We want to build a floor-standing six-axis robot arm with a laser cladding head. It's for job shops that rebuild worn shafts, rollers and moulds. They run the robots themselves and pay for every repair, so a fitter with hand tools must be able to change any motor without unbolting the robot from the floor, and find each axis's zero again with something simple. It mustn't forget its position with the power off, or while someone looks after whatever keeps that memory alive. Plan on 1,000 a year.

It has to reach 1,756 mm from the base axis to the wrist centre and carry 20 kg on the tool flange, with the load's centre up to 100 mm ahead of the flange and 80 mm off its axis. The first three axes should do at least 180°/s and the wrist axes 360°/s. The base should turn through at least 300°. I want it to come back to a point within ±0.05 mm. The shops are dusty and wet, so IP54. Everything we ship on the pallet, floor fixing and head included, stays under 370 kg.

Some things are given. The shops have four M16 floor anchors on a 520 mm square. The tool face is ISO 9409-1-50-4-M6. The drives sit in a separate 400 V cabinet, whose cables end in two size 16B heavy connectors. The laser gives up to 3 kW through a fibre with a QBH plug, and water, powder and purge gas come in 6 mm hoses. The head will mostly work pointing down at a bench. Factory cost should stay under €12,000 without the laser optics. How you make it and who supplies it is up to you.

**Design reasoning**

**What the load does to six axes**

I start at the tool. The load's centre can lie 100 mm ahead of the flange and 80 mm off its axis. With the flange 110 mm from the wrist centre, the lever is √(210² + 80²) = 225 mm, so J5 must hold 20 × 9.81 × 0.225 = 44 N·m. J4 sees the same when the wrist is bent square. J6 holds 20 × 9.81 × 0.08 = 16 N·m.

For the reach I put the shoulder 160 mm ahead of the base axis, make the lower arm 790 mm long, and set the forearm axis 150 mm above the elbow with 792 mm to the wrist centre. That gives 160 + 790 + √(150² + 792²) = 1,756 mm.

The shoulder is the hard joint. At full stretch the payload hangs 1.82 m out and asks 357 N·m. I estimate 44 kg for the lower arm, 35 for elbow and forearm and 11 for the wrist, at 0.4, 0.9 and 1.55 m. They add 650, so J2 must hold about 1,000 N·m. The same sum about the elbow gives about 320 N·m for J3.

**Where the harness goes**

Twelve lines must pass a base that turns through 300° or more. A motor in line with the J1 reducer is the simplest drive, but then the harness wraps round the outside. At 200 mm radius, 340° takes up 1.2 m of cable, lying in the dust. I choose a hollow reducer and stand the motor beside the axis, with one spur stage of 26 and 86 teeth. A 60 mm steel tube with a 52 mm bore leads the harness up the middle. Two rubber glands grip it 0.95 m apart, so 170° of turn becomes 179° per metre of twist. Whether the leads stand that over their life must be settled with their maker before release.

At the wrist, the J5 and J6 motors could sit at the elbow and drive through nested shafts and bevel gears. That keeps mass inboard, but it means more gears to cut, shim and one day replace. Motors in the wrist weigh 2.8 kg together and cost the shoulder at most 2.8 × 9.81 × 1.6 = 44 N·m. The cost aim and the repair bill both favour them. J5 lies across the wrist and drives by a toothed belt. J6 sits in line with its reducer.

**Drives**

J1 to J3 get cycloidal reducers, because they take the shocks. J4 to J6 get strain-wave units, which are light and bring their own crossed-roller bearings. Each continuous rating is the lower of the reducer's own and motor torque × ratio × efficiency.

J2 has 12.7 N·m × 121 × 0.8, about 1,225 N·m, against 1,000 needed. J3 is held by its reducer to 412 against 320. J4 has 117 against 44, J5 51 against 44, and J6 22 against 16. J1 lifts nothing, but it swings about 164 kg·m² of links and load at full stretch. Its 2,780 N·m peak gives at most 17 rad/s², so it needs at least 0.2 s to reach 206°/s.

The motors allow that speed. J2 at 206°/s turns its motor at 206 / 6 × 121 = 4,150 rpm of 5,000, and J6 at 705°/s asks 5,875 of 6,000.

The J3 case is screwed to aluminium, where friction is less certain. I estimate that its sixteen M6 screws hold 1,120 N·m at the least preload, against a peak of 1,030. That is too close, so two 6 mm spring pins back them up. The J5 output gets two as well.

**Iron below the elbow, aluminium above**

At 1,000 a year, sand casting suits the large links. The patterns are affordable, and cores give closed hollow shapes that a weldment would need many seams for. The process asks for 1.5° of draft and 3 mm of stock on machined faces.

Base, swivel and lower arm are ductile iron. An aluminium lower arm with the same walls would save about 27 kg, but only some 105 N·m at the shoulder, and it would be less than half as stiff. The arm is a box with 8 mm walls. Just above the shoulder its outer side steps in, and there its outer wall reaches the hub only through the two flanks. They thicken to 13 mm at 150 mm above the axis, and further toward the hub.

Past the elbow every kilogram hangs at a long lever, so elbow housing, forearm, wrist and tilt housing are A356 in the T6 state. Gears are case-hardened 16MnCr5. Brackets, plates and washers are laser-cut, which needs no tools.

The floor plate spreads the foot to the shops' 520 mm anchors. I estimate the tipping moment of a hard stop at 4.5 kN·m. Over an edge that pulls 4,500 / 0.52 / 2 = 4.3 kN on each of two anchors, and over a corner 4,500 / 0.735 = 6.1 kN on one. The buyer has yet to say what pull the shops' anchors and concrete allow. The plate is 20 mm thick and weighs 56 kg. At 40 mm the delivery would pass 370 kg.

**End stops**

J1, J2 and J3 have polyurethane buffers 2.5° beyond the controller's range, between faces that meet squarely. At J1 the peak torque gives 2,780 / 0.222 = 12.5 kN, so stop and dog sit in milled pockets that take the thrust. These stops are for the drives' peak torque and for jogging speed. After a hit at working speed the buffers are renewed and the reducer is checked. That is too little for a runaway drive, since J1 at full stretch brings at least ½ × 164 × 3.6² = 1,060 J: before release the stops must be made to hold the loaded arm from full speed, with longer buffers or crushable blocks still to be worked out. They may cost some travel, of which J1 has 40° to spare.

**The head and its lines**

Beam and purge gas go down the middle of a copper nozzle. Powder runs in the cone between that and a copper cap, aimed 12 mm under the tip. Water flows round the nozzle inside a brass holder. Nozzle and cap wear, so both unscrew with a spanner.

Fibre and hoses would be wrung if they went through the arm, so they run over a mast on the elbow and drop to the head. One hose band takes their pull off the fittings. The price is wrist travel: with the lines on, the cell must keep J4 within 30° and J6 within 45° of the working pose.

**Putting it together and taking it apart**

The J1 reducer is screwed to the base from below, so base, reducer and swivel are joined before they go on the floor plate. Then come the J1 motor, lower arm, J2 motor, elbow unit, forearm and a wrist built on the bench.

For repairs, the J1 motor lifts straight up with its 56 mm pinion through a 62 mm bore, and the J4 motor draws back with its 68 mm pinion through a 70 mm one. J2 and J3 slide out to the right, but the brake leaves with the motor, so the arm must be slung first. J4 and J5 lose their brakes too, so there the tool is propped or taken off first. Without its motor J1 swings freely, so the arm is tied. J5 comes out under the right wrist cover. J6 needs the left wrist cover, the motor's own cap, the flange and its reducer off first.

Each axis has two notches that line up at zero, and a 5 mm key drops into both. Two lithium cells, each with its own diode, keep the encoder counts, so one can be changed while the other holds. How long they last with the power off has to be worked out from the encoders' current, to set when they are changed.

**Check against the brief**

- Reach: met, 1,756 mm.
- Payload of 20 kg at the stated offsets: met by the sums above on continuous torque, which the motors give up to 3,000 rpm; faster moves draw on their peak torque for a short time. J5 is the tightest, at 51 against 44 N·m before the tilt housing's own small share. The tilting load on the reducers' bearings is still to be confirmed with their supplier.
- Speed: met, at 206, 206 and 238°/s against 180, then 480, 412 and 705°/s against 360.
- Base travel: 340° for the arm with the present buffers. Whether the stronger stops leave 300° must still be checked. How the process lines follow at both ends is to be tested.
- Repeatability of ±0.05 mm: to be tested.
- IP54: to be tested. O-rings, lip seals and gaskets close the joints, and two holes drain the well round the J1 reducer.
- Mass: met without the lifting frame, at 332 kg with floor plate and head. The frame has yet to be designed within the 38 kg left.
- Motors changed on the floor: met by the layout. The J5 plug lies about 70 mm down behind the left cover, and if a hand can't turn it there, the wrist comes off the forearm first.
- Zero and position memory: notches and paired cells provide both. How closely the key restores a taught program is to be tested.
- Given interfaces: met, for anchors, tool face, connectors, fibre and hoses. The optics are bought for 3 kW, but the water flow that keeps the copper nozzle cool at that power is still to be worked out.
- Head pointing down: met, since from the drawn pose J5 needs 90 − 2 − 20 = 68° of its 135°.
- €12,000: not costed, so it stays open until castings, drives and assembly are priced. Wrist motors without bevel gears, sand castings, laser-cut plate and standard reducers serve it.

Two weak spots remain. Changing the J1 reducer means taking the robot off its floor plate. And in the lifting pose I estimate the centre of mass about 115 mm above the eyes, so the slings must be strapped to the forearm. A slipped strap would let the robot roll over, so before release it needs a bolted lifting frame with its eyes above the centre of mass, whose strength is still to be worked out. The model doesn't have this frame yet, and it still has the present end stops, not the stronger ones.

design.py (build123d, millimetres) builds the pieces and their assembly, and ends with product, the parts list, where each made piece names the folder of its shop programs. Its other words: bodies: what moves as one, the first standing still; joins: how the copies of a body hold; joints: a tree, each at 0 in the pose drawn; couples: gears, screws, belts and cables; cables: drawn only; order: each copy with the way it comes from, and how far; show: about six seconds of the product at work; stands: false if it is held, hung or bolted down; mounted: what a wall, door or bench holds; yearly: how many are made in a year; spec: the ratings, loads, sizes and flows of such a product; drives: what moves each axis; tools: tool points with their payload; unit: two parts of one bought reducer or screw. Part 1 of 5:

FILE: design.py
"""Six-axis arm of the 20 kg, 1756 mm class, with a cable mast and a laser cladding head.

Each link is drawn in its own frame: X forward, Y to the robot's left, Z up when all axes stand at zero.
"""

import functools
import math
from bisect import bisect
from itertools import accumulate
from typing import NamedTuple

from build123d import *


# ---------------------------------------------------------------- axes and pose
SHOULDER_X, SHOULDER_Z = 160, 500
LOWER_ARM_L, ELBOW_RISE, FOREARM_L, FLANGE_X = 790, 150, 792, 110
POSE = {"J1": 39, "J2": 2, "J3": 20, "J4": 0, "J5": 65, "J6": 0}
RANGE = {"J1": (-170, 170), "J2": (-100, 155), "J3": (-160, 86), "J4": (-200, 200), "J5": (-135, 135), "J6": (-360, 360)}
SPEED = {"J1": 206, "J2": 206, "J3": 238, "J4": 480, "J5": 412, "J6": 705}

# ---------------------------------------------------------------- shop standards
STOCK = 3  # machining stock on castings
DRAFT, BLEND = 1.5, 5  # of castings
LEAD_IN = 0.5  # chamfer on bores, spigots and shaft ends
EDGE_BREAK = 0.3  # on the cut edges that a hand meets; on castings it is milled, but not drawn
PLAY = 0.04  # taken off every spigot that slides into an H7 bore
SEAL_CONE = (2, 5)  # radial and axial size of the shallow lead-in on a shaft that enters a lip seal, DIN 3760
TIGHT = 0.03  # taken off the N7 bores that ball bearings are pressed into
JOURNAL_TIGHT = 0.02  # added to the m5 journal that a ball bearing is pressed onto
DRILL_POINT = 140
BACKLASH = 0.06
ROOT_RELIEF = 1.5  # bevel in the inside corners of gears, against cracks in the quench
FLOAT = 0.3  # axial room at the sliding ring of each support bearing, since the reducers locate their shafts
O_RING = 2
O_RING_ROOM = 0.78 * O_RING  # depth of its groove
GASKET_T, GASKET_FITTED = 2, 1.7  # NBR of 50 Shore A, as cut and as squeezed
FOAM_T, FOAM_FITTED = 3, 2  # closed-cell EPDM
PITCH = {3: 0.5, 4: 0.7, 5: 0.8, 6: 1, 8: 1.25, 10: 1.5, 12: 1.75, 16: 2}
CLEAR = {3: 3.4, 4: 4.5, 5: 5.5, 6: 6.6, 8: 9, 10: 11, 12: 13.5, 16: 18}
HEAD_D = {3: 5.5, 4: 7, 5: 8.5, 6: 10, 8: 13, 10: 16, 12: 18, 16: 24}
HEX_KEY = {3: 2.5, 4: 3, 5: 4, 6: 5, 8: 6, 10: 8, 12: 10, 16: 14}


def up(z, x=0, y=0):
    return Plane((x, y, z), x_dir=(1, 0, 0), z_dir=(0, 0, 1))


def down(z, x=0, y=0):
    return Plane((x, y, z), x_dir=(1, 0, 0), z_dir=(0, 0, -1))


def left(y, x=0, z=0):
    return Plane((x, y, z), x_dir=(1, 0, 0), z_dir=(0, 1, 0))


def right(y, x=0, z=0):
    return Plane((x, y, z), x_dir=(1, 0, 0), z_dir=(0, -1, 0))


def front(x, y=0, z=0):
    return Plane((x, y, z), x_dir=(0, 1, 0), z_dir=(1, 0, 0))


def back(x, y=0, z=0):
    return Plane((x, y, z), x_dir=(0, 1, 0), z_dir=(-1, 0, 0))


def polar(radius, angle):
    return radius * math.cos(math.radians(angle)), radius * math.sin(math.radians(angle))


def circle_of(pcd, count, start=None):
    return tuple(polar(pcd / 2, (180 / count if start is None else start) + 360 * k / count) for k in range(count))


def corners(a, b):
    return tuple((i * a / 2, j * b / 2) for i, j in ((1, 1), (-1, 1), (-1, -1), (1, -1)))


class Holes(NamedTuple):
    """A pattern of like holes that go into a face; the face's z points out of the metal."""

    face: Plane
    spots: tuple
    d: float
    depth: float
    kind: str = "drilled"  # or "tapped", "reamed"
    blind: bool = False
    sink: tuple = ()  # counterbore or spot face: diameter, depth
    pitch: float = 0
    passage: float = 0  # how deep the tap drill of a port goes on
    point: float = DRILL_POINT

    @property
    def drilled(self):
        """Depth of the full diameter of the drill."""
        return self.passage or self.depth + self.blind * (3 * self.pitch if self.kind == "tapped" else 1.5 * (self.kind == "reamed"))

    @property
    def from_behind(self):
        """The same through holes, as drilled from their other end."""
        face = Plane(self.face.offset(-self.depth).origin, self.face.x_dir, -self.face.z_dir)
        return self._replace(face=face, spots=tuple((x, -y) for x, y in self.spots), sink=())

    @property
    def seats(self):
        """Where the screw heads bear."""
        return [self.face.location * Pos(x, y, -self.sink[1] if self.sink else 0) for x, y in self.spots]


def tapped(face, spots, size, depth, blind=True, pitch=0):
    return Holes(face, spots, size, depth, "tapped", blind, pitch=pitch or PITCH[size])


def cleared(face, spots, size, depth, sink=()):
    return Holes(face, spots, CLEAR[size], depth, sink=sink)


def port(face, size, pitch, depth, passage):
    return Holes(face, ((0, 0),), size, depth, "tapped", True, pitch=pitch, passage=passage)


def radial(frame, radius, angle, z, lean=0):
    """A face on a round body about the frame's z. It looks outward at that angle, and leans toward +z."""
    outward, along = polar(1, lean)
    return Plane(frame.location * Plane((*polar(radius, angle), z), x_dir=(*polar(-along, angle), outward), z_dir=(*polar(outward, angle), along)).location)


class Bore(NamedTuple):
    """A stepped bore: (diameter, depth) from the face inward; the diameters in fits are finished to IT7 and have a lead-in."""

    face: Plane
    steps: tuple
    fits: tuple = ()


class Flat(NamedTuple):
    """A machined face: all that stands up to `over` above this rounded rectangle is milled away."""

    face: Plane
    length: float
    width: float
    radius: float
    over: float = 8


def disc(face, d, over=8):
    return Flat(face, d, d, d / 2, over)


def mark(floor, across=False):
    """A zero mark: a notch in a rim, which lies in line with its mate on the next link when the axis stands at zero."""
    return Flat(floor, *((MARK_W, MARK_L) if across else (MARK_L, MARK_W)), 2, MARK_DEPTH + 2)


MARK_W, MARK_L, MARK_DEPTH = 5, 9, 5  # a 5 mm key drops into both notches


# ---------------------------------------------------------------- bought drives
class Motor(NamedTuple):
    """AC servo motor with brake and absolute encoder. Its mounting face is z = 0, and the shaft points to +z."""

    name: str
    frame: float
    spigot: float
    pilot: float
    pcd: float
    bolt: int
    flange: float
    shaft: float
    shaft_l: float
    key: float
    shield: float
    stack: float
    brake: float
    cap: float
    grams: float
    sealed: bool = True  # it shuts a grease room, with an O-ring in its face and a lip seal on its shaft

    @property
    def bolts(self):
        return circle_of(self.pcd, 4)

    @property
    def length(self):
        return self.shield + self.stack + self.brake + self.cap

    @property
    def key_top(self):
        return self.shaft / 2 + self.key / 2 - 0.5

    @property
    def keyway(self):
        return self.key_top + 0.3

    @property
    def shoulder(self):
        return self.pilot + 1

    @property
    def sockets(self):
        """The power and the encoder socket; their z points out of the motor."""
        power = -self.shield - self.stack - 0.3 * self.brake
        return [Plane((self.frame / 2, 0, z), x_dir=(0, 0, 1), z_dir=(1, 0, 0)) for z in (power, power - 0.52 * self.brake)]

    @property
    def hybrid_socket(self):
        """The one socket of a wrist motor. It is sunk into the frame, so that the motor slides into its housing without a lead."""
        return tapped(front(self.frame / 2, z=10 - self.shield - self.stack), ((0, 0),), HYBRID_THREAD, HYBRID_THREAD_L + 1, False, PLUG_PITCH)


FRAME_130 = (130, 110, 6, 145, 8, 14, 22, 55, 6)
FRAME_110 = (110, 95, 5, 130, 8, 12, 19, 55, 6)
FRAME_80 = (80, 70, 3, 90, 6, 9, 19, 40, 6)
FRAME_60 = (60, 50, 3, 70, 4, 7, 14, 30, 5)
J1_MOTOR = Motor("J1 AC servo motor 130 frame 400 V 3 kW, 3000 rpm rated and 5000 at most, 24 V brake, absolute encoder, FKM shaft seal", *FRAME_130, 42, 95, 78, 65, 12000)
J2_MOTOR = Motor("J2 AC servo motor 130 frame 400 V 4 kW, 3000 rpm rated and 5000 at most, 24 V brake, absolute encoder, FKM shaft seal", *FRAME_130, 72, 116, 106, 10, 15000)
J3_MOTOR = Motor("J3 AC servo motor 110 frame 400 V 1.5 kW, 24 V brake, absolute encoder, FKM shaft seal", *FRAME_110, 34, 56, 80, 58, 7500)
J4_MOTOR = Motor("J4 AC servo motor 80 frame 400 V 750 W, 24 V brake, absolute encoder, FKM shaft seal", *FRAME_80, 22, 44, 28, 32, 2800)
J5_MOTOR = Motor("J5 AC servo motor 60 frame 400 V 400 W, 24 V brake, absolute encoder", *FRAME_60, 20, 46, 36, 20, 1600, sealed=False)
J6_MOTOR = Motor("J6 AC servo motor 60 frame 400 V 200 W, 24 V brake, absolute encoder, FKM shaft seal", *FRAME_60, 20, 26, 34, 18, 1200)
SHAFT_SCREW, SHAFT_THREAD_L = 5, 14
MOTOR_SEAL = 4  # the shaft seal's section, high and wide
PLUG_THREAD, PLUG_PITCH, SOCKET_H = 23, 1, 14  # M23 motor connectors
HYBRID_THREAD, HYBRID_THREAD_L, HYBRID_PLUG = 16, 7, (19, 16)  # M16 connectors of the wrist motors: thread, and the plug's diameter and height


class Cycloid(NamedTuple):
    """Cycloidal reducer. The seat of its case flange is z = 0, and the output face looks to +z."""

    name: str
    d: float
    flange: float
    spigot: float
    spigot_l: float
    case_bolts: tuple
    case_bolt: int
    output: float
    output_z: float
    output_bolts: tuple
    output_bolt: int
    thread: float
    hollow: float
    ratio: float
    grams: float
    case_pins: tuple = ()


J1_REDUCER = Cycloid("J1 hollow cycloidal reducer size 120C", 250, 22, 199, 14, circle_of(233, 8), 12, 160, 57, circle_of(128, 9, 0), 12, 21, 72, 36.75, 19500)
J2_REDUCER = Cycloid("J2 cycloidal reducer size 125N", 221, 22, 186, 15, circle_of(204, 12), 10, 160, 62, circle_of(126, 12), 10, 19, 35, 121, 13900)
J3_REDUCER = Cycloid("J3 cycloidal reducer size 42N", 159, 18, 133, 11, circle_of(147, 16), 6, 112, 52, circle_of(86, 9, 0), 8, 15, 35, 120, 6300, circle_of(147, 2))
PLANET_T = 8


class StrainWave(NamedTuple):
    """Strain wave reducer with crossed-roller bearing. The back of its flange is z = 0, and the output looks to +z."""

    name: str
    d: float
    flange: float
    rear: tuple
    nose: tuple
    case_bolts: tuple
    case_bolt: int
    output: float
    output_z: float
    output_bolts: tuple
    output_bolt: int
    thread: float
    ring_d: float
    ratio: float
    grams: float
    output_pins: tuple = ()


J4_REDUCER = StrainWave("J4 hollow strain wave reducer size 40", 160, 30, (126, 22), (160, 0), circle_of(148, 12), 5, 132, 42, circle_of(120, 12), 6, 13, 116, 50, 5000)
J5_REDUCER = StrainWave("J5 strain wave reducer size 25", 110, 10, (110, 0), (88, 14), circle_of(100, 8), 4, 72, 31, circle_of(42, 10, 0), 6, 8, 74, 50, 1100, circle_of(58, 2))
J6_REDUCER = StrainWave("J6 strain wave reducer size 20", 88, 12, (66, 14), (70, 14), circle_of(79, 8), 4, 54, 30, circle_of(44, 4, 22.5), 5, 8, 56, 50, 800)
# The J3 case and the J5 output are screwed to aluminium, and have two spring pins each. At the least preload their screws hold 1120 and 200 N m by friction,
# and the pins 1190 and 310 more, against peak torques of 1030 and 127
TORQUE_PIN, J3_PIN_L, J5_PIN_L = 6, 28, 14
RING_BEARING = (75, 95, 10)  # 6815-2RS
J4_BEARING = (50, 65, 7)  # 6810, open, so that the grease reaches the seal behind it
RING_BEARING_SEAT, J4_BEARING_SEAT = RING_BEARING[1] - TIGHT, J4_BEARING[1] - TIGHT
J1_SEAL, J4_SEAL, SEAL_GRIP = (60, 75, 8), (40, 62, 7), 0.2  # DIN 3760 A
GREASE_THREAD, GREASE_PITCH = 8, 1
DRAIN_THREAD, DRAIN_PITCH, DRAIN_PLUG_L = 16, 1.5, 10

# ---------------------------------------------------------------- end stops of J1, J2 and J3
# They hold the drives' peak torque and take up an overrun at jogging speed. After a hit at working speed the buffers are renewed and the reducer is checked.
OVERRUN = 2.5  # degrees from the end of the controller's range to the face of the buffers
BUFFER_D, BUFFER_H, BUFFER_THREAD, BUFFER_STUD = 20, 10, 6, 8
BUFFER_PAIR = ((-10.5, 0), (10.5, 0))
STOP_T, STOP_PIN, STOP_PIN_L = 20, 10, 32  # spring pins take the thrust, and the screws only hold the stop down
LUG_HALF = 18  # degrees from the middle of a lug on the lower arm to its flanks


class StopArc(NamedTuple):
    """An arc of steel plate with buffers in both ends. Their faces lie in radial planes, at the angles start and end about the joint."""

    radius: float
    width: float
    start: float
    end: float
    buffers: tuple
    bolt: int
    screws: tuple
    pins: tuple

    def spots(self, angles):
        return tuple(polar(self.radius, a) for a in angles)

    def pin_holes(self, face):
        return Holes(face, self.spots(self.pins), STOP_PIN, STOP_PIN_L - STOP_T + 1, blind=True)


def lug_corner(distance, side, radius):
    """A round corner of a lug, so far out along one of its flanks. These are radial, and so meet the buffers squarely."""
    (x, y), (u, v) = polar(distance, 90 + side * LUG_HALF), polar(radius, 90 + side * (LUG_HALF - 90))
    return x + u, y + v, radius


LUG_LEAD = OVERRUN + LUG_HALF
J2_STOP = StopArc(149, 42, RANGE["J2"][1] - 90 + LUG_LEAD, RANGE["J2"][0] + 270 - LUG_LEAD, BUFFER_PAIR, 10, (99, 115, 131), (107, 123))
J3_STOP = StopArc(118, 26, -270 - RANGE["J3"][0] + LUG_LEAD, 90 - RANGE["J3"][1] - LUG_LEAD, ((0, 0),), 8, (-74, -32), (-64, -42))

# ---------------------------------------------------------------- floor plate and base
FLOOR_PLATE, FLOOR_PLATE_T, ANCHOR_SPAN = 600, 20, 520
FOOT, FOOT_T, FOOT_BOLT_SPAN, FOOT_SINK = 410, 24, 330, 4
BRACKET_SCREWS = ((-10, 0), (10, 0))
FOOT_PINS = ((186, 139), (-186, 139))  # the base takes the first in a reamed hole and the second in a slot
DRUM_R, DRUM_H, DRUM_WALL = 196, 205, 12
BASE_DECK_Z, BASE_DECK_T, BASE_BOSS_Z = 168, 14, 140
J1_OUTPUT_Z = 165
BOX_X, BOX_W, BOX_H = -300, 250, 170
BOX_WINDOW, PANEL_Z = (204, 108), 86
FORK_PAD_X, FORK_PAD_Y, FORK_PAD_H = 104, 188, 112
J1_STOP, J1_STOP_X = (44, 80, 36), -222  # the blocks that stop and dog are milled from
J1_STOP_FOOT, J1_STOP_WEB, J1_STOP_SINK = 14, 18, 5  # each foot lies in a pocket, whose walls take the thrust
J1_STOP_SCREWS = corners(24, 58)
TUBE_D, TUBE_BORE, TUBE_FLANGE, TUBE_FLANGE_T, TUBE_TOP, TUBE_MOUTH_R = 60, 52, 96, 6, 305, 8
# The fixed end of the harness: two like halves hang on a pad under the deck, and squeeze a second gland
HARNESS_CLAMP, HARNESS_CLAMP_SPAN, HARNESS_CLAMP_SPOT, HARNESS_PAD_Z = (100, 45), 82, (-108, -52), 148

FLOOR_BOLT_HOLES = tapped(up(0), corners(FOOT_BOLT_SPAN, FOOT_BOLT_SPAN), 16, FLOOR_PLATE_T, blind=False)
FLOOR_PINS = Holes(up(0), FOOT_PINS, 12, FLOOR_PLATE_T, "reamed")
FLOOR_BRACKET_HOLES = tapped(up(0, -200, 274), BRACKET_SCREWS, 5, FLOOR_PLATE_T, blind=False)
BASE_SOLE = Flat(down(0, x=-55), 540, 420, 10)
FOOT_RING, FOOT_CORD = 380, 5  # the O-ring that shuts the open foot against the floor plate
FOOT_GROOVE = (FOOT_RING + 1, FOOT_RING + 14, 0.78 * FOOT_CORD)  # inside, outside, depth; the ring is stretched over the inner wall
BASE_UNDER_BOSS = disc(down(BASE_BOSS_Z), 170, 6)
BASE_TOP_BOSS = disc(up(J1_OUTPUT_Z + 6), 186, 6)
BASE_SEAT = Bore(up(J1_OUTPUT_Z + 6), ((J1_REDUCER.output, 6), (82, 8)), (J1_REDUCER.output,))
# Old grease leaves J1 on its output side: from the recess in the seat, down a link and out along a drilled rib
DRAIN_ANGLE, DRAIN_Z, DRAIN_R, DRAIN_RIB = 100, 152.5, 37, 28
BASE_DRAIN_LINK = Holes(up(J1_OUTPUT_Z - 2), (polar(DRAIN_R, DRAIN_ANGLE),), 7, 8, blind=True)
BASE_DRAIN = port(radial(up(0), DRUM_R - 4, DRAIN_ANGLE, DRAIN_Z), DRAIN_THREAD, DRAIN_PITCH, DRAIN_PLUG_L + 3, DRUM_R - 5 - DRAIN_R)._replace(point=118)
# Water that splashes in under the swivel's skirt leaves the well round the J1 reducer by two holes, which dip under its floor
BASE_WEEP_HOLES = [Holes(radial(up(0), DRUM_R - 4, angle, BASE_DECK_Z + 3), ((0, 0),), 10, 22, blind=True, point=118) for angle in (90, -90)]
BASE_O_RING_SEAT = Bore(down(BASE_BOSS_Z), ((TUBE_D + 3 * O_RING, O_RING_ROOM),))
BASE_TUBE_BORE = Bore(down(BASE_BOSS_Z + O_RING_ROOM), ((TUBE_D, J1_OUTPUT_Z - BASE_BOSS_Z),), (TUBE_D,))
BASE_J1_HOLES = cleared(down(BASE_BOSS_Z), J1_REDUCER.output_bolts, 12, J1_OUTPUT_Z - BASE_BOSS_Z)
BASE_TUBE_HOLES = tapped(down(BASE_BOSS_Z), circle_of(80, 4), 5, 12)
BASE_EARTH_HOLE = tapped(down(BASE_BOSS_Z), ((-66, 0),), 5, 12)
BASE_CLAMP_PAD = Flat(down(HARNESS_PAD_Z, *HARNESS_CLAMP_SPOT), 30, HARNESS_CLAMP[0] + 14, 10, STOCK + 1)
BASE_CLAMP_HOLES = tapped(BASE_CLAMP_PAD.face, circle_of(HARNESS_CLAMP_SPAN, 2), 6, 12)
BASE_FEET = cleared(up(FOOT_T), corners(FOOT_BOLT_SPAN, FOOT_BOLT_SPAN), 16, FOOT_T, (34, FOOT_SINK))
BASE_PIN = Holes(down(0, *FOOT_PINS[0]), ((0, 0),), 12, FOOT_T, "reamed")
BASE_PIN_SLOT = Flat(down(FOOT_T + 1, *FOOT_PINS[1]), 16, 12, 5, FOOT_T + 2)
BASE_STOP_POCKET = Flat(up(BOX_H - J1_STOP_SINK, J1_STOP_X), J1_STOP[0] + 12, J1_STOP[1] + 0.4, 6)
BASE_STOP_HOLES = tapped(BASE_STOP_POCKET.face, J1_STOP_SCREWS, 8, 11, blind=False)
BASE_MARK = mark(up(DRUM_H - MARK_DEPTH, y=5 - DRUM_R), across=True)
BASE_PANEL_FLAT = Flat(back(BOX_X, z=PANEL_Z), BOX_W + 30, 200, 10, 10)
PANEL_SPAN = (222, 128)
PANEL_SCREWS = (*corners(*PANEL_SPAN), (0, PANEL_SPAN[1] / 2), (0, -PANEL_SPAN[1] / 2))
BASE_PANEL_HOLES = tapped(BASE_PANEL_FLAT.face, PANEL_SCREWS, 5, 9)
BASE_FORK_HOLES = [tapped(side(s * FORK_PAD_Y), tuple((x * FORK_PAD_X, -s * z) for x in (-1, 1) for z in (55, 90)), 10, 12) for side, s in ((left, 1), (right, -1))]
J1_STOP_HOLES = cleared(up(J1_STOP_FOOT), J1_STOP_SCREWS, 8, J1_STOP_FOOT, (14, 8))
J1_STOP_BUFFER_HOLES = tapped(left(J1_STOP_WEB / 2, z=J1_STOP[2] - BUFFER_D / 2), BUFFER_PAIR, BUFFER_THREAD, J1_STOP_WEB, blind=False)

PANEL, PANEL_T, PANEL_GASKET_W = (236, 144), 4, 12
CONNECTOR_Y, CONNECTOR_CUTOUT, CONNECTOR_SCREWS, LEVER_W = (-82, -16), (35, 82), corners(32, 103), 57  # size 16B heavy connectors
HATCH_Y, HATCH_CUTOUT, HATCH, HATCH_T = 62, (72, 88), (92, 108), 2
HATCH_SCREWS = corners(80, 96)
BOARD, BOARD_T, BOARD_Y, BOARD_SCREWS, STANDOFF_H = (64, 36), 1.6, 21, corners(56, 28), 6
CELL_SOCKETS, BACKUP_SOCKET, BOARD_SOCKET_H = ((19, 5), (19, -5)), (-19, 0), 7
CASE, CASE_Y, CASE_SCREWS = (60, 34, 16), -21, ((-18, 0), (18, 0))
CELL_D, CELL_L, CELL_PITCH, CASE_THREAD_L = 14.5, 50.5, 16, 7  # IEC 14505 cells

# ---------------------------------------------------------------- swivel
SWIVEL_R, SWIVEL_SKIRT_Z, SWIVEL_TOP, SWIVEL_WALL = 196, 212, 310, 12
J1_SEAT_Z = J1_OUTPUT_Z + J1_REDUCER.output_z
J1_MODULE, J1_TEETH, J1_PINION_TEETH = 2, 86, 26  # gears
J1_CENTRES = J1_MODULE * (J1_TEETH + J1_PINION_TEETH) / 2
J1_GEAR_Z, J1_GEAR_T, J1_BEARING_Z = 254, 20, 280
# The tooth load stands still in the swivel, so the gear's bearing is pressed onto its journal, up to the shoulder, and its outer ring floats in an H7 seat
J1_JOURNAL = RING_BEARING[0] + JOURNAL_TIGHT
J1_HUB_D, J1_HUB_L, J1_HUB_BORE, J1_HUB_BOLTS = 110, 2, 64, circle_of(94, 6)
J1_GEAR_HOLES = cleared(up(J1_GEAR_T), J1_HUB_BOLTS, 5, J1_GEAR_T)
J1_PINION_T, J1_PINION_HUB, PINION_WASHER, PINION_WASHER_T = 22, 38, 30, 3
RING_R, RING_W, RING_BORE = 133, 85, 240
J2_MOTOR_Y, J2_SEAT_Y = 20, 70
PEDESTAL_POCKET = ((68, 334, 10), (150, 334, 10), (63, 392, 9))  # x, z, radius of its corners
ARM_ROOM, ARM_ROOM_Y = ((124, 328, 10), (177, 221, 10), (230, 328, 10)), 109  # the notch in the rim that the lower arm dips into at the end of J2
DOG_RIB = (246, 15)  # the rib that carries the moving stop of J1: its front, half width
DOG_PAD = (48, 238)  # the pad at its foot: half width, top
HOOD_Y, HOOD_HALF, HOOD_WALL, HOOD_FOOT_T, HOOD_FOOT_HALF = 22, 62, 5, 8, 84  # wall and foot
HOOD_SCREWS = ((-88, -52), (-140, -52), (-88, 96), (-140, 96))

SWIVEL_SKIRT_FLAT = Flat(down(SWIVEL_SKIRT_Z, 25), 470, 330, 20, 6)
SWIVEL_DOG_POCKET = BASE_STOP_POCKET._replace(face=down(SWIVEL_SKIRT_Z + J1_STOP_SINK, -J1_STOP_X))
SWIVEL_DOG_HOLES = tapped(SWIVEL_DOG_POCKET.face, J1_STOP_SCREWS, 8, 12)
SWIVEL_MARK = mark(down(SWIVEL_SKIRT_Z + 2 + MARK_DEPTH, y=-SWIVEL_R), across=True)
GLAND_D, GLAND_Z, GLAND_HEAD = 66, (TUBE_TOP + 2, SWIVEL_TOP + 7), (74, 6)  # the rubber gland that shuts the way down into the base
SWIVEL_SEAT = Bore(down(J1_SEAT_Z), ((J1_REDUCER.spigot, 16),), (J1_REDUCER.spigot,))
SWIVEL_SEAT_FLAT = disc(down(J1_SEAT_Z), 280, 6)
SWIVEL_CENTRE_FLAT = disc(down(J1_BEARING_Z), 120, 6)
SWIVEL_CENTRE = Bore(down(J1_BEARING_Z), ((RING_BEARING[1], RING_BEARING[2] + FLOAT), (87, 12), (J1_SEAL[1], 20), (GLAND_D, 40)), (RING_BEARING[1], J1_SEAL[1]))
SWIVEL_J1_HOLES = tapped(down(J1_SEAT_Z), J1_REDUCER.case_bolts, 12, 21)
SWIVEL_MOTOR_FLAT = Flat(up(SWIVEL_TOP, y=-J1_CENTRES - 6), 140, 152, 10, 10)
SWIVEL_MOTOR_BORE = Bore(up(SWIVEL_TOP, y=-J1_CENTRES), ((J1_MOTOR.spigot, 8), (62, 66)), (J1_MOTOR.spigot,))
SWIVEL_MOTOR_HOLES = tapped(SWIVEL_MOTOR_BORE.face, J1_MOTOR.bolts, 8, 18)
SWIVEL_HOOD_FLAT = Flat(up(SWIVEL_TOP, -128, HOOD_Y), 160, 180, 10, 10)
SWIVEL_HOOD_HOLES = tapped(up(SWIVEL_TOP), HOOD_SCREWS, 6, 11)
SWIVEL_BRACKET_Z = SWIVEL_TOP - 4  # the lower arm passes over this bracket as it squeezes the rear buffers; the seat runs out at the rim
SWIVEL_BRACKET_FLAT = Flat(up(SWIVEL_BRACKET_Z, 30, 164), 56, 80, 10, 10)
SWIVEL_BRACKET_HOLES = tapped(up(SWIVEL_BRACKET_Z, 30, 146), BRACKET_SCREWS, 5, 10)
SWIVEL_EYE_HOLES = tapped(up(SWIVEL_TOP + 5), ((-28, 122), (-100, -126)), 16, 34)._replace(sink=(38, 4))
SWIVEL_GREASE = tapped(up(SWIVEL_TOP + 6.5), ((74, -22),), GREASE_THREAD, 40, False, GREASE_PITCH)
RING_FLAT = Flat(left(RING_W, SHOULDER_X, 484), 300, 310, 20, 6)
RING_LUG_FLAT = Flat(left(RING_W, 186, 331), 56, 28, 10, 6)  # carries that face on down the pedestal, where the lower arm's lug passes
RING_SEAT = Bore(left(RING_W, SHOULDER_X, SHOULDER_Z), ((226, RING_W - J2_SEAT_Y), (J2_REDUCER.spigot, 33)), (J2_REDUCER.spigot,))
RING_J2_HOLES = tapped(left(J2_SEAT_Y, SHOULDER_X, SHOULDER_Z), J2_REDUCER.case_bolts, 10, 20)
RING_MOTOR_FLAT = disc(right(J2_MOTOR_Y, SHOULDER_X, SHOULDER_Z), 190, 6)
RING_MOTOR_BORE = Bore(RING_MOTOR_FLAT.face, ((J2_MOTOR.spigot, 24),), (J2_MOTOR.spigot,))
RING_MOTOR_HOLES = tapped(RING_MOTOR_FLAT.face, J2_MOTOR.bolts, 8, 14)
RING_GREASE = port(radial(left(0, SHOULDER_X, SHOULDER_Z), RING_R, -25, 37), GREASE_THREAD, GREASE_PITCH, 9, RING_R - J2_MOTOR.spigot / 2 + 1)
RING_MARK = mark(left(RING_W - MARK_DEPTH, SHOULDER_X + RING_R - 1, SHOULDER_Z))

# Two like bars on the ring's rim grip the six motor leads where they leave the hood
CLAMP_X, CLAMP_L, CLAMP_BAR, CLAMP_SPAN, CLAMP_NIP = 50, 144, 12, 130, 0.5
CLAMPED = {"J3 power": (12, -53), "J3 encoder": (6, -42), "J1 power": (12, -31), "J1 encoder": (6, 0), "J2 power": (14, 46), "J2 encoder": (6, 20)}  # diameter, place along the bar
RING_CLAMP_HOLES = tapped(right(0, CLAMP_X, SHOULDER_Z), ((0, -CLAMP_SPAN / 2), (0, CLAMP_SPAN / 2)), 5, 9)
RING_STOP_HOLES = tapped(RING_SEAT.face, J2_STOP.spots(J2_STOP.screws), J2_STOP.bolt, 18)
RING_STOP_PINS = J2_STOP.pin_holes(RING_SEAT.face)

# Each line that rises through J1: its diameter, and its place in the gland
HYBRID_D = 10
RISERS = {
    **{name: (CLAMPED[name][0], *place) for name, place in zip(CLAMPED, ((-18.5, 1.5), (8, -4), (3, -18.5), (15, -14), (-12, -13), (-2, -4)))},
    "J4": (HYBRID_D, 0, 20), "J5": (HYBRID_D, 6, 9.5), "J6": (HYBRID_D, -6, 9.5), "earth": (4, 10, 18), "rear air": (6, 19, -3), "front air": (6, 19, 8),
}

# The hood, from the deck up to where its crown begins: z, rear x
HOOD_ROWS = ((300, -172), (335, -182), (370, -210), (405, -255), (440, -305), (475, -344), (510, -362), (540, -366), (568, -363))
HOOD_FRONT, HOOD_CROWN = 150, 56
HOOD_UNIONS, HOOD_UNION_Z = ((-250, HOOD_Y), (30, HOOD_Y)), 626
HOOD_SOLE = Flat(down(SWIVEL_TOP, -115, HOOD_Y), 180, 200, 10, 10)
HOOD_SEATS = [Flat(up(SWIVEL_TOP + HOOD_FOOT_T, -114, HOOD_Y + s * 80), 110, 28, 1, 6) for s in (1, -1)]
HOOD_HOLES = cleared(up(SWIVEL_TOP + HOOD_FOOT_T), HOOD_SCREWS, 6, HOOD_FOOT_T)
HOOD_UNION_HOLES = tapped(up(HOOD_UNION_Z), HOOD_UNIONS, 10, 10, False, 1)

# ---------------------------------------------------------------- lower arm
# z along the arm, half depth in x, inner face y, outer face y
ARM_ROWS = ((55, 109, 113, 246), (150, 99, 115, 247), (270, 85, 129, 243), (400, 80, 133, 228), (530, 82, 120, 202), (660, 85, 104, 170), (790, 86, 102, 143))
ARM_EDGE_R, ARM_WALL = 13, 8
ARM_FLANKS = (32, 13, *(ARM_WALL for _ in ARM_ROWS[2:]))
J2_HUB_R, J2_HUB_Y, J2_HUB_OUT, J2_RECESS_R = 125, 93, 165, 102  # the outer side, with its recess for the screws
J3_HUB_R, J3_HUB_Y, J3_HUB_OUT = 90, 82, 148
J2_OUTPUT_Y = J2_SEAT_Y + J2_REDUCER.output_z
J3_SEAT_Y = 60
J3_OUTPUT_Y = J3_SEAT_Y + J3_REDUCER.output_z
ARM_CORE_HOLES, ARM_CORE_HOLE_D = (282, 554), 32
ARM_EXIT_Z = 622  # the slot where the conduit leaves the arm
# The stop lugs: face y, and the circles of the outline about their joints
J2_LUG = (88, (lug_corner(108, -1, 6), lug_corner(172, -1, 8), (0, 158, 24), lug_corner(172, 1, 8), lug_corner(108, 1, 6)))
LUG_WALL = 10  # the shoulder's lug is cored from inside the arm
J2_LUG_POCKET = (lug_corner(108, -1, 16), lug_corner(163, -1, 16), J2_LUG[1][2], lug_corner(163, 1, 16), lug_corner(108, 1, 16))
J3_LUG = (79, ((0, 108, 10), lug_corner(107, -1, 3), lug_corner(130, -1, 3), (0, 110, 20), lug_corner(130, 1, 3), lug_corner(107, 1, 3)))
J3_LEDGE = (78, 98, 654, 682)  # under the elbow: half width, face y, from z, to z
ARM_PAD = (14, 117, 196, 214)  # low on the inner face, likewise
ARM_SEAM = (3, 1.5)  # the bead along the parting of the inner face: half width, height

ARM_J2_FLAT = disc(left(J2_HUB_OUT), 166, 6)
ARM_J2_SEAT = Bore(right(J2_OUTPUT_Y - 6), ((J2_REDUCER.output, 6),), (J2_REDUCER.output,))
ARM_J2_SEAT_FLAT = disc(ARM_J2_SEAT.face, 200, 6)
ARM_J2_HOLES = cleared(ARM_J2_FLAT.face, J2_REDUCER.output_bolts, 10, J2_HUB_OUT - J2_OUTPUT_Y, (18, 10))
ARM_J3_FLAT = disc(left(J3_HUB_OUT, z=LOWER_ARM_L), 160, 16)
ARM_J3_SEAT = Bore(right(J3_OUTPUT_Y - 5, z=LOWER_ARM_L), ((J3_REDUCER.output, 5),), (J3_REDUCER.output,))
ARM_J3_SEAT_FLAT = disc(ARM_J3_SEAT.face, 144, 6)
ARM_J3_HOLES = cleared(ARM_J3_FLAT.face, J3_REDUCER.output_bolts, 8, J3_HUB_OUT - J3_OUTPUT_Y, (15, 9))
ARM_BRACKET_HOLES = [tapped(left(y, z=z), BRACKET_SCREWS, 5, 10) for y, z in ((J2_HUB_OUT, 10), (J3_HUB_OUT, LOWER_ARM_L - 6))]
# Old grease leaves J2 and J3 on their output sides, through the hubs
ARM_GREASE = [port(left(y, z=z), GREASE_THREAD, GREASE_PITCH, 10, y - seat + 1) for y, z, seat in ((J2_HUB_OUT, -10, J2_OUTPUT_Y), (J3_HUB_OUT, LOWER_ARM_L + 10, J3_OUTPUT_Y))]
ARM_MARKS = [mark(right(J2_HUB_Y + 3 + MARK_DEPTH, J2_HUB_R)), mark(right(J3_HUB_Y + 2 + MARK_DEPTH, -J3_HUB_R, LOWER_ARM_L))]
ARM_EARTH_X = 34
ARM_EARTH_HOLE = tapped(ARM_J2_FLAT.face, ((ARM_EARTH_X, 0),), 5, 12)

# ---------------------------------------------------------------- elbow housing
J4_MODULE, J4_TEETH, J4_PINION_TEETH, J4_MOTOR_ANGLE = 2, 45, 32, 130  # gears
J4_CENTRES = J4_MODULE * (J4_TEETH + J4_PINION_TEETH) / 2
J4_MOTOR_Y, J4_MOTOR_RISE = polar(J4_CENTRES, J4_MOTOR_ANGLE)
ELBOW_BACK, ELBOW_FRONT, ELBOW_WALL = -45, 62, 8
# x, radius round J4, and how far off J4 the centre of the bulge round the pinion lies
ELBOW_ROWS, ELBOW_TAPER = ((ELBOW_BACK - STOCK, 79, J4_CENTRES), (0, 81.5, J4_CENTRES), (ELBOW_FRONT + STOCK, 79.8, 14)), 0.35
ELBOW_BARREL_R, ELBOW_BARREL_Y = 90, 76
MAST_PAD = (-36, 58, 22, 78, 238)  # from x, to x, from y, to y, top z
LOAD_PAD = (-10, 50, -22, 2, 252)  # likewise, for a load on the elbow
EAR_Y, EAR_ROOM = 46, 89  # the ear that carries the front of the J3 stop: its inner face, and the radius that it leaves round J4
J4_GEAR_X, J4_GEAR_T, J4_HUB_D, J4_INPUT_D, J4_INPUT_L, J4_HOLLOW = -22, 16, 70, 55, 20, 42
J4_PINION_T, J4_PINION_HUB, J4_GEAR_END = 19, 36, 38
# The gear ends in its bearing. Behind it the lip seal runs on the ground sleeve, at 80 rpm, and so shuts the ways both round the gear and through it
SLEEVE_D, SLEEVE_BORE, SLEEVE_FLANGE, SLEEVE_FLANGE_T, SLEEVE_START, SLEEVE_MOUTH_R = J4_SEAL[0], 32, 56, 3, ELBOW_BACK + 1, 4
SLEEVE_O_RING, SLEEVE_COLLAR = 50, 1.3  # the ring sits round the collar, presses the sleeve into its recess, and keeps the grease out of the forearm
J4_PILOT, J4_PILOT_L = 100, 4
PILOT_ROOM = 0.5  # past the pilot's end, so that the forearm bears on its flange alone
J4_WALL_X, J4_BEARING_X, J4_SEAL_X = ELBOW_BACK + 20, ELBOW_BACK + 12, ELBOW_BACK + 10  # the inside of the back wall, the bearing's shoulder, the seal's open side
FOREARM_ROOT = ELBOW_FRONT + J4_REDUCER.output_z

ELBOW_J3_FLAT = Flat(left(ELBOW_BARREL_Y, 10, 15), 240, 240, 20, 7)
ELBOW_J3_SEAT = Bore(left(ELBOW_BARREL_Y), ((162, ELBOW_BARREL_Y - J3_SEAT_Y), (J3_REDUCER.spigot, 29)), (J3_REDUCER.spigot,))
ELBOW_J3_HOLES = tapped(left(J3_SEAT_Y), J3_REDUCER.case_bolts, 6, 14)
ELBOW_J3_PINS = Holes(ELBOW_J3_HOLES.face, J3_REDUCER.case_pins, TORQUE_PIN, J3_PIN_L - J3_REDUCER.flange + 1, blind=True)
ELBOW_STOP_HOLES = tapped(left(ELBOW_BARREL_Y), J3_STOP.spots(J3_STOP.screws), J3_STOP.bolt, 15)
ELBOW_STOP_PINS = J3_STOP.pin_holes(left(ELBOW_BARREL_Y))
ELBOW_J3_MARK = mark(left(ELBOW_BARREL_Y - MARK_DEPTH, -ELBOW_BARREL_R))
ELBOW_J4_MARK = mark(front(ELBOW_FRONT - MARK_DEPTH, z=ELBOW_RISE + 87), across=True)
ELBOW_MOTOR_FLAT = Flat(right(0), 116, 116, 10, 8)
ELBOW_MOTOR_BORE = Bore(right(0), ((J3_MOTOR.spigot, 22),), (J3_MOTOR.spigot,))
ELBOW_MOTOR_HOLES = tapped(right(0), J3_MOTOR.bolts, 8, 16)
ELBOW_FRONT_FLAT = disc(front(ELBOW_FRONT, z=ELBOW_RISE), 176, 16)
ELBOW_J4_SEAT = Bore(ELBOW_FRONT_FLAT.face, ((J4_REDUCER.rear[0], 24),), (J4_REDUCER.rear[0],))
ELBOW_J4_HOLES = tapped(ELBOW_FRONT_FLAT.face, J4_REDUCER.case_bolts, 5, 12)
ELBOW_BACK_FLAT = Flat(back(ELBOW_BACK, -12, 194), 210, 164, 10, 6)
ELBOW_REAR = back(ELBOW_BACK, z=ELBOW_RISE)
ELBOW_BEARING_BORE = Bore(front(J4_WALL_X, z=ELBOW_RISE), ((J4_BEARING_SEAT, J4_WALL_X - J4_BEARING_X),), (J4_BEARING_SEAT,))
ELBOW_SEAL_SEAT = Bore(ELBOW_REAR, ((J4_SEAL[1], J4_BEARING_X - ELBOW_BACK),), (J4_SEAL[1],))
J4_MOTOR_FACE = Plane((ELBOW_BACK, J4_MOTOR_Y, ELBOW_RISE + J4_MOTOR_RISE), x_dir=(0, *polar(1, J4_MOTOR_ANGLE)), z_dir=(-1, 0, 0))
ELBOW_J4_MOTOR_BORE = Bore(J4_MOTOR_FACE, ((J4_MOTOR.spigot, 22),), (J4_MOTOR.spigot,))
ELBOW_J4_MOTOR_HOLES = tapped(J4_MOTOR_FACE, J4_MOTOR.bolts, 6, 13)
ELBOW_J4_GREASE = tapped(ELBOW_REAR, (polar(54, -40),), GREASE_THREAD, 22, False, GREASE_PITCH)
ELBOW_J4_OUTLET = port(radial(front(0, z=ELBOW_RISE), 98, 120, 50, lean=33), GREASE_THREAD, GREASE_PITCH, 10, 28)
LEAD_PLATE_R, LEAD_PLATE_EAR, LEAD_PLATE_EYE, LEAD_PLATE_SCREWS, WRIST_LEADS = 36, 6, 28, circle_of(84, 2, 150), (5.5, -5.5)  # y of the J5 and J6 leads
ELBOW_LEAD_PLATE_HOLES = tapped(ELBOW_REAR, LEAD_PLATE_SCREWS, 4, 9)
ELBOW_J3_GREASE = tapped(radial(left(0), ELBOW_BARREL_R, 180, 33), ((0, 0),), GREASE_THREAD, 33, False, GREASE_PITCH)
ELBOW_LOAD_HOLE = tapped(up(LOAD_PAD[4] - 1), ((38, -10),), 8, 12)
LOAD_BOSS = (22, 24)  # hangs into the gear room and keeps that hole blind: diameter, depth under the hole's face
ELBOW_PAD_FLAT = Flat(up(MAST_PAD[4], 11, 53), 116, 76, 10, 8)
MAST_X, MAST_Y = -4, 50
MAST_FOOT, MAST_FOOT_T, MAST_SCREWS = (50, 56), 5, corners(36, 38)
ELBOW_MAST_HOLES = tapped(up(MAST_PAD[4], MAST_X, MAST_Y), MAST_SCREWS, 6, 13)
ELBOW_BRACKET_HOLES = tapped(up(MAST_PAD[4], 40, 44), BRACKET_SCREWS, 5, 10)
J4_SET_SCREWS = [tapped(radial(up(0), J4_HUB_D / 2, a, J4_GEAR_END - J4_INPUT_L / 2), ((0, 0),), 5, 9, False) for a in (0, 90)]

# ---------------------------------------------------------------- forearm
WRIST_BACK = -222
FOREARM_END = FOREARM_L + WRIST_BACK
ROOT_FLANGE_R, ROOT_FLANGE_T, END_FLANGE_R, END_FLANGE_T, FOREARM_WALL = 69, 24, 57, 12, 6
FOREARM_ROWS = ((FOREARM_ROOT + ROOT_FLANGE_T + STOCK, 53), (340, 46.5), (FOREARM_END - END_FLANGE_T - STOCK, 43))  # x, radius
FOREARM_SWEEP = 6000  # the radius that blends the two tapers
WRIST_SPIGOT, WRIST_SPIGOT_L, WRIST_BOLTS = 70, 5, circle_of(102, 8)
FOREARM_ROOT_FLAT = disc(back(FOREARM_ROOT), 150, 6)
FOREARM_SEAT = Bore(FOREARM_ROOT_FLAT.face, ((J4_PILOT, J4_PILOT_L + PILOT_ROOM),), (J4_PILOT,))
FOREARM_ROOT_HOLES = cleared(front(FOREARM_ROOT + ROOT_FLANGE_T), J4_REDUCER.output_bolts, 6, ROOT_FLANGE_T)
FOREARM_END_HOLES = cleared(back(FOREARM_END - END_FLANGE_T), WRIST_BOLTS, 5, END_FLANGE_T)
# The J5 and J6 leads twist with J4 between the grommet at the elbow and a gland in the forearm's end, which keeps that twist off the J5 plug.
# The gland goes round the leads in the wrist's mouth, and the forearm's spigot squeezes it as the wrist is drawn on
WRIST_GLAND_D, WRIST_GLAND_L, WRIST_GLAND_HEAD = 60, 13, 3
WRIST_GLAND_WAYS = ((-8, 0), (8, 18))  # the J5 lead, in line with its plug, and the J6 lead
FOREARM_GLAND_SEAT = Bore(front(FOREARM_END + WRIST_SPIGOT_L), ((WRIST_GLAND_D, WRIST_GLAND_L + 1),), (WRIST_GLAND_D,))
WRIST_PIN, WRIST_PIN_L, WRIST_PIN_Z = 5, 12, 51  # clocks the wrist on the forearm
FOREARM_DOWEL = Holes(front(FOREARM_END, z=WRIST_PIN_Z), ((0, 0),), WRIST_PIN, WRIST_PIN_L / 2 + 1, "reamed", True)
FOREARM_MARK = mark(back(FOREARM_ROOT + MARK_DEPTH, z=ROOT_FLANGE_R), across=True)
FOREARM_BOSSES, FOREARM_BOSS_D = ((265, 56), (440, 52)), 20  # for cable guides: x, top z
FOREARM_BOSS_HOLES = [tapped(up(z, x), ((0, 0),), 6, 7) for x, z in FOREARM_BOSSES]
ROOT_SEAT_D, END_SEAT_D = 109, 92  # the backs of the flanges are faced all round down to these diameters

# ---------------------------------------------------------------- wrist, about the wrist centre
WRIST_OUTLINE = ((0, 0, 66), (-170, 18, 40), (-170, -18, 40))  # x, z, radius of the side view's arcs
WRIST_RIGHT, WRIST_LEFT, WRIST_RIM, BELT_FLOOR = -78, 62, 10, -64
FORK_HALF, FORK_THROAT, TILT_HALF = 48, -118, 46
BELT_PITCH, BELT_TEETH, BELT_W, BELT_Y, BELT_BACK, PITCH_LINE = 5, 90, 9, -84, 1.7, 0.57  # HTD 450-5M-9
J5_PULLEY_TEETH, MOTOR_PULLEY_TEETH, GROOVE_R, GROOVE_DEPTH = 32, 20, 1.6, 2.2
J5_MOTOR_X = -159.7  # centre distance of that belt on these pulleys
PULLEY_HUB_D, PULLEY_FLANGE_T, PULLEY_FACE, PULLEY_WASHER_T, PULLEY_END = 24, 2, 12.5, 1.5, -94.5
MOTOR_PLATE_T, MOTOR_PLATE_OUTLINE = 5, ((22, 36, 10), (-10, 24, 22), (-10, -24, 22), (22, -36, 10))
MOTOR_PLATE_SCREWS, MOTOR_PLATE_SLOT = ((-6, 39), (18, 39), (-6, -39), (18, -39)), 4
TENSION_BLOCK, TENSION_X = (10, 30, 10), -108
COVER_FLANGE_T, COVER_H, COVER_WALL, COVER_FOOT, COVER_TOP, COVER_STOCK = 6, 25, 3.5, 11, 21, 2

COVER_SCREWS = tuple((x, s * z) for s in (1, -1) for x, z in (polar(61, 28), polar(61, 92), (-92, 56.7), (-170 + polar(35, 128)[0], 18 + polar(35, 128)[1])))
TRUNNION_SPIGOT, TRUNNION_BORE, TRUNNION_BOLTS = 54, 40, circle_of(64, 6)
TRUNNION_PLAY = 0.4  # its bearing centres the trunnion, and then its screws are tightened
# From the elbow on, the J6 lead is thin and made for flexing at five diameters. Under the left cover it is clipped to the cheek and to the trunnion;
# between the clips it lies in a loop, which rolls along the cheek as J5 winds the lead onto the trunnion's drum
FLEX_D, LOOP_DRUM_D, LOOP_DRUM_H, TRUNNION_TURN = 6, 54, 8, 60
WRIST_LEAD_GRIPS = (HYBRID_D - CLAMP_NIP, FLEX_D - CLAMP_NIP)  # the holes for the J5 and J6 leads in the elbow's grommet and the wrist's gland
CLIP_T, CLIP_W, CLIP_REACH, CHEEK_CLIP = 1, 8, 7.5, (-52, 44)  # P-clips: band, from screw to lead, and where the lead lies in the two on the cheek

WRIST_RIGHT_FLAT = Flat(right(WRIST_RIGHT, -75), 310, 150, 10, 8)
WRIST_LEFT_FLAT = Flat(left(WRIST_LEFT, -75), 310, 150, 10, 8)
WRIST_J5_SEAT = Bore(right(WRIST_RIGHT), ((112, BELT_FLOOR - WRIST_RIGHT), (J5_REDUCER.nose[0], 32)), (J5_REDUCER.nose[0],))
WRIST_J5_HOLES = tapped(right(BELT_FLOOR), J5_REDUCER.case_bolts, 4, -FORK_HALF - BELT_FLOOR, blind=False)
WRIST_PLATE_FLAT = Flat(right(BELT_FLOOR, -144), 110, 95, 28, 6)
WRIST_PLATE_HOLES = tapped(right(BELT_FLOOR, J5_MOTOR_X), MOTOR_PLATE_SCREWS, 4, 8)
WRIST_TENSION_HOLES = tapped(right(BELT_FLOOR, TENSION_X), ((0, -9), (0, 9)), 4, 8)
WRIST_BEARING_SEAT = Bore(left(WRIST_LEFT), ((RING_BEARING_SEAT, RING_BEARING[2]), (88, 16)), (RING_BEARING_SEAT,))
WRIST_COVER_HOLES = [tapped(face, COVER_SCREWS, 4, 8) for face in (right(WRIST_RIGHT), left(WRIST_LEFT))]
WRIST_BACK_FLAT = disc(back(WRIST_BACK), 130, 6)
WRIST_BACK_BORE = Bore(WRIST_BACK_FLAT.face, ((WRIST_SPIGOT, WRIST_SPIGOT_L + WRIST_GLAND_HEAD),), (WRIST_SPIGOT,))
WRIST_BACK_HOLES = tapped(WRIST_BACK_FLAT.face, WRIST_BOLTS, 5, 15)
WRIST_DOWEL = Holes(back(WRIST_BACK, z=WRIST_PIN_Z), ((0, 0),), WRIST_PIN, WRIST_PIN_L / 2, "reamed", True)
WRIST_MARK = mark(up(WRIST_OUTLINE[0][2] - MARK_DEPTH, y=-FORK_HALF - 3), across=True)
WRIST_CLIP_HOLES = tapped(left(WRIST_LEFT, CHEEK_CLIP[0]), circle_of(2 * (CHEEK_CLIP[1] - CLIP_REACH), 2), 3, 7.5)
WRIST_GUIDE_HOLE = tapped(up(WRIST_OUTLINE[0][2]), ((-30, -58),), 6, 12)._replace(sink=(12, 2))  # for a cable guide; a screw blanks it
COVER_SOLE = Flat(down(0, -72), 300, 150, 10, 6)
COVER_HOLES = cleared(up(COVER_FLANGE_T), COVER_SCREWS, 4, COVER_FLANGE_T, (8, 1))
TENSION_HOLES = cleared(up(TENSION_BLOCK[2]), WRIST_TENSION_HOLES.spots, 4, TENSION_BLOCK[2])
TENSION_THREAD = tapped(front(TENSION_BLOCK[0] / 2, z=4.5), ((0, 0),), 4, TENSION_BLOCK[0], False)
TRUNNION_L = WRIST_LEFT - TILT_HALF + FLOAT
TRUNNION_FACE = TRUNNION_L + 3
TRUNNION_HOLES = cleared(up(TRUNNION_FACE), TRUNNION_BOLTS, 4, TRUNNION_FACE, (8, 7.5))
TRUNNION_CLIP_HOLE = tapped(up(TRUNNION_FACE, (TRUNNION_BORE + LOOP_DRUM_D) / 4), ((0, 0),), 3, 7.5)
TRUNNION_GAP = Flat(TRUNNION_CLIP_HOLE.face, 24, 14, 6, LOOP_DRUM_H + 1)  # in the drum, for the clip

# ---------------------------------------------------------------- tilt housing and flange, X along J6
TILT_R, TILT_BACK, TILT_NOSE_R, TILT_NOSE, J6_MOTOR_X, TILT_ROOM = 54, -38, 44, 66, 36, 64
CAP, CAP_H, CAP_WALL, CAP_SCREWS = (90, 74), 29, 2.5, corners(80, 56)
CAP_BLEND = CAP_WALL / 2  # at the root of the dome; the mouth has no more, so that the flange keeps its sealing land
TILT_RIGHT_FLAT = Flat(right(-TILT_HALF, 8), 120, 124, 10, 8)
TILT_LEFT_FLAT = Flat(left(TILT_HALF, 8), 120, 124, 10, 8)
TILT_J5_SEAT = Bore(right(-TILT_HALF), ((J5_REDUCER.output, 3),), (J5_REDUCER.output,))
TILT_J5_HOLES = cleared(left(-TILT_ROOM / 2), J5_REDUCER.output_bolts, J5_REDUCER.output_bolt, 11, (11, 6))
TILT_J5_PINS = Holes(TILT_J5_HOLES.from_behind.face, J5_REDUCER.output_pins, TORQUE_PIN, J5_PIN_L / 2 + 0.5, blind=True)
TILT_TRUNNION_BORE = Bore(left(TILT_HALF), ((TRUNNION_SPIGOT, 17),), (TRUNNION_SPIGOT,))
TILT_TRUNNION_HOLES = tapped(left(TILT_HALF), TRUNNION_BOLTS, 4, 9.5)
TILT_NOSE_FLAT = disc(front(TILT_NOSE), 104, 6)
TILT_J6_SEAT = Bore(front(TILT_NOSE), ((J6_REDUCER.rear[0], 16), (J6_MOTOR.spigot, 34)), (J6_REDUCER.rear[0], J6_MOTOR.spigot))
TILT_J6_HOLES = tapped(front(TILT_NOSE), J6_REDUCER.case_bolts, 4, 9)
TILT_BACK_FLAT = Flat(back(TILT_BACK), 110, 100, 10, 6)
TILT_MOTOR_FLAT = Flat(back(J6_MOTOR_X), 62, 62, 8, 6)
TILT_MOTOR_HOLES = tapped(TILT_MOTOR_FLAT.face, J6_MOTOR.bolts, 4, 8)
TILT_CAP_HOLES = tapped(back(TILT_BACK), CAP_SCREWS, 3, 7)
TILT_J5_MARK = mark(right(MARK_DEPTH - TILT_HALF, z=TILT_R), across=True)
TILT_J6_MARK = mark(front(TILT_NOSE - MARK_DEPTH, z=TILT_NOSE_R), across=True)
TILT_GUIDE_HOLE = tapped(up(TILT_NOSE_R), ((43, 0),), 5, 10.5)._replace(sink=(10, 1))  # for a cable guide; a screw blanks it

# ISO 9409-1-50-4-M6 tool flange; its face is z = 0
FLANGE_D, FLANGE_T, FLANGE_LIP, FLANGE_RECESS, FLANGE_RECESS_L, FLANGE_PCD = 63, 14, 3, 31.5, 6, 50
FLANGE_TOOL_HOLES = tapped(up(0), circle_of(FLANGE_PCD, 4), 6, 8)
FLANGE_DOWEL = Holes(up(0), (polar(FLANGE_PCD / 2, 0),), 6, 7, "reamed", True)
FLANGE_J6_HOLES = cleared(up(0), J6_REDUCER.output_bolts, 5, FLANGE_T, (9.5, 5.5))
FLANGE_MARK = mark(up(-MARK_DEPTH, y=FLANGE_D / 2 + 1), across=True)

# ---------------------------------------------------------------- head, z from the tool flange's face
STEM_T, STEM_BOSS, STEM_D, STEM_L = 10, (36, 34), 24, 114
STEM_HOLES = cleared(up(STEM_T), FLANGE_TOOL_HOLES.spots, 6, STEM_T)
STEM_DOWEL, HEAD_PIN_L = Holes(down(0), FLANGE_DOWEL.spots, 6, 6, "reamed", True), 12  # the pin is shut in between two blind holes
# The five hoses lie in notches in the rim of the hose plate, and the fibre's plug in a saddle; one band clamps them all, and takes their pull off the fittings
HOSE_D, HOSE_R, HOSE_ANGLES, HOSE_PLATE_T = 6, 24, (0, 60, 180, 240, 300), 8
HOSE_PLATE_D = 2 * HOSE_R + HOSE_D - CLAMP_NIP
BAND_W, BAND_T, BAND_WORM_ANGLE, HEAD_TURN = 7.5, 0.6, 330, 20
OPTICS_Z, COLLIMATOR, BARREL = STEM_L + HOSE_PLATE_T, (32, 82), (28, 76)
NOZZLE_Z = OPTICS_Z + COLLIMATOR[1] + BARREL[1]
FIBRE_SPOT, FIBRE_D, GAS_ANGLE = polar(32, 120), 9, 300
# QBH plug and its socket: diameter, length. With the band open, the plug is drawn 33 up beside the stem and lifted off sideways
FIBRE_PLUG, FIBRE_NOSE, FIBRE_SOCKET, FIBRE_BOOT_L = (25, 45), (16, 32), (28, 50), 30
BARREL_THREAD, HEAD_PITCH, HEAD_THREAD_L, THREAD_RELIEF = 20, 1.5, 10, (2.4, 3)  # the relief: less than the thread's diameter, wide
WINDOW_Z = BARREL[1] - 16  # the glass that shields the lenses; purge gas comes in under it and leaves with the beam
PORT_FLAT_W, PORT_FLAT_DEPTH = 10, 1  # each hose port lies in a flat, on which the ring under its elbow's hexagon seals
BARREL_PORT = tapped(radial(up(0), BARREL[0] / 2 - PORT_FLAT_DEPTH, GAS_ANGLE, BARREL[1] - 6), ((0, 0),), 5, 7, False)

# The coaxial nozzle, z from the holder's lens end. Beam and purge gas go down the middle of the copper nozzle, which water flows round;
# the powder runs in the cone between nozzle and cap
HOLDER_D, HOLDER_L, HOLDER_COLLAR = 36, 70, (42, 11)
TIP_D, TIP_L, TIP_CONE, TIP_BORE = 30, 8, (12, 14), 6
TIP_Z = HOLDER_L + TIP_L + TIP_CONE[1]
POWDER_ANGLE, POWDER_GAP, STAND_OFF = 20, 0.8, 12
NOZZLE_THREAD, NOZZLE_SEAT_Z, NOZZLE_D, NOZZLE_BORE, NOZZLE_FLATS = 16, 30, 15, 10, 13
NOZZLE_LANDS = ((18, NOZZLE_SEAT_Z, 36), (20, 43, 50))  # above and below the water: bore, from z, to z; each has an O-ring
NOZZLE_PLAY, NOZZLE_CORD, WATER_GROOVE_D = 0.06, 1.5, 14
TIP_THREAD, TIP_ROOM = 24, 18.5
HOLDER_WATER = [tapped(radial(up(0), HOLDER_D / 2 - PORT_FLAT_DEPTH, a, 39.5), ((0, 0),), 5, 9, False) for a in (0, 180)]
HOLDER_POWDER = [tapped(radial(up(0), HOLDER_D / 2 - PORT_FLAT_DEPTH, a, 53), ((0, 0),), 5, 7, False) for a in (60, 240)]
HOLDER_NECK_Z = 16
HOLDER_THREADS = [tapped(face, ((0, 0),), size, depth, False, HEAD_PITCH)
                  for face, size, depth in ((down(0), BARREL_THREAD, HEAD_THREAD_L + 3), (up(NOZZLE_SEAT_Z), NOZZLE_THREAD, NOZZLE_SEAT_Z - HOLDER_NECK_Z), (up(HOLDER_L), TIP_THREAD, HEAD_THREAD_L + 3))]
ELBOW_LEG = (8, 14)  # of a hose elbow: how high its leg lies over the port, and how long it is
HOLDER_FLATS, TIP_FLATS = 38, 27  # for spanners

# ---------------------------------------------------------------- mast and harness brackets
MAST_TUBE, MAST_WALL, MAST_RAKE, MAST_H, MAST_BAR_L = 16, 1.5, 5, 458, 326
BRACE_TUBE, BRACE_FROM, BRACE_ANGLE, MAST_BAR_BACK = 12, 128, 35, 12
BUNDLE_R, TIE_W, TIE_T = 10, 9, 1.4  # the ties draw the bundle tight against the mast's right side, so that the mast carries all that hangs behind it
BUNDLE_OFF = MAST_TUBE / 2 + BUNDLE_R
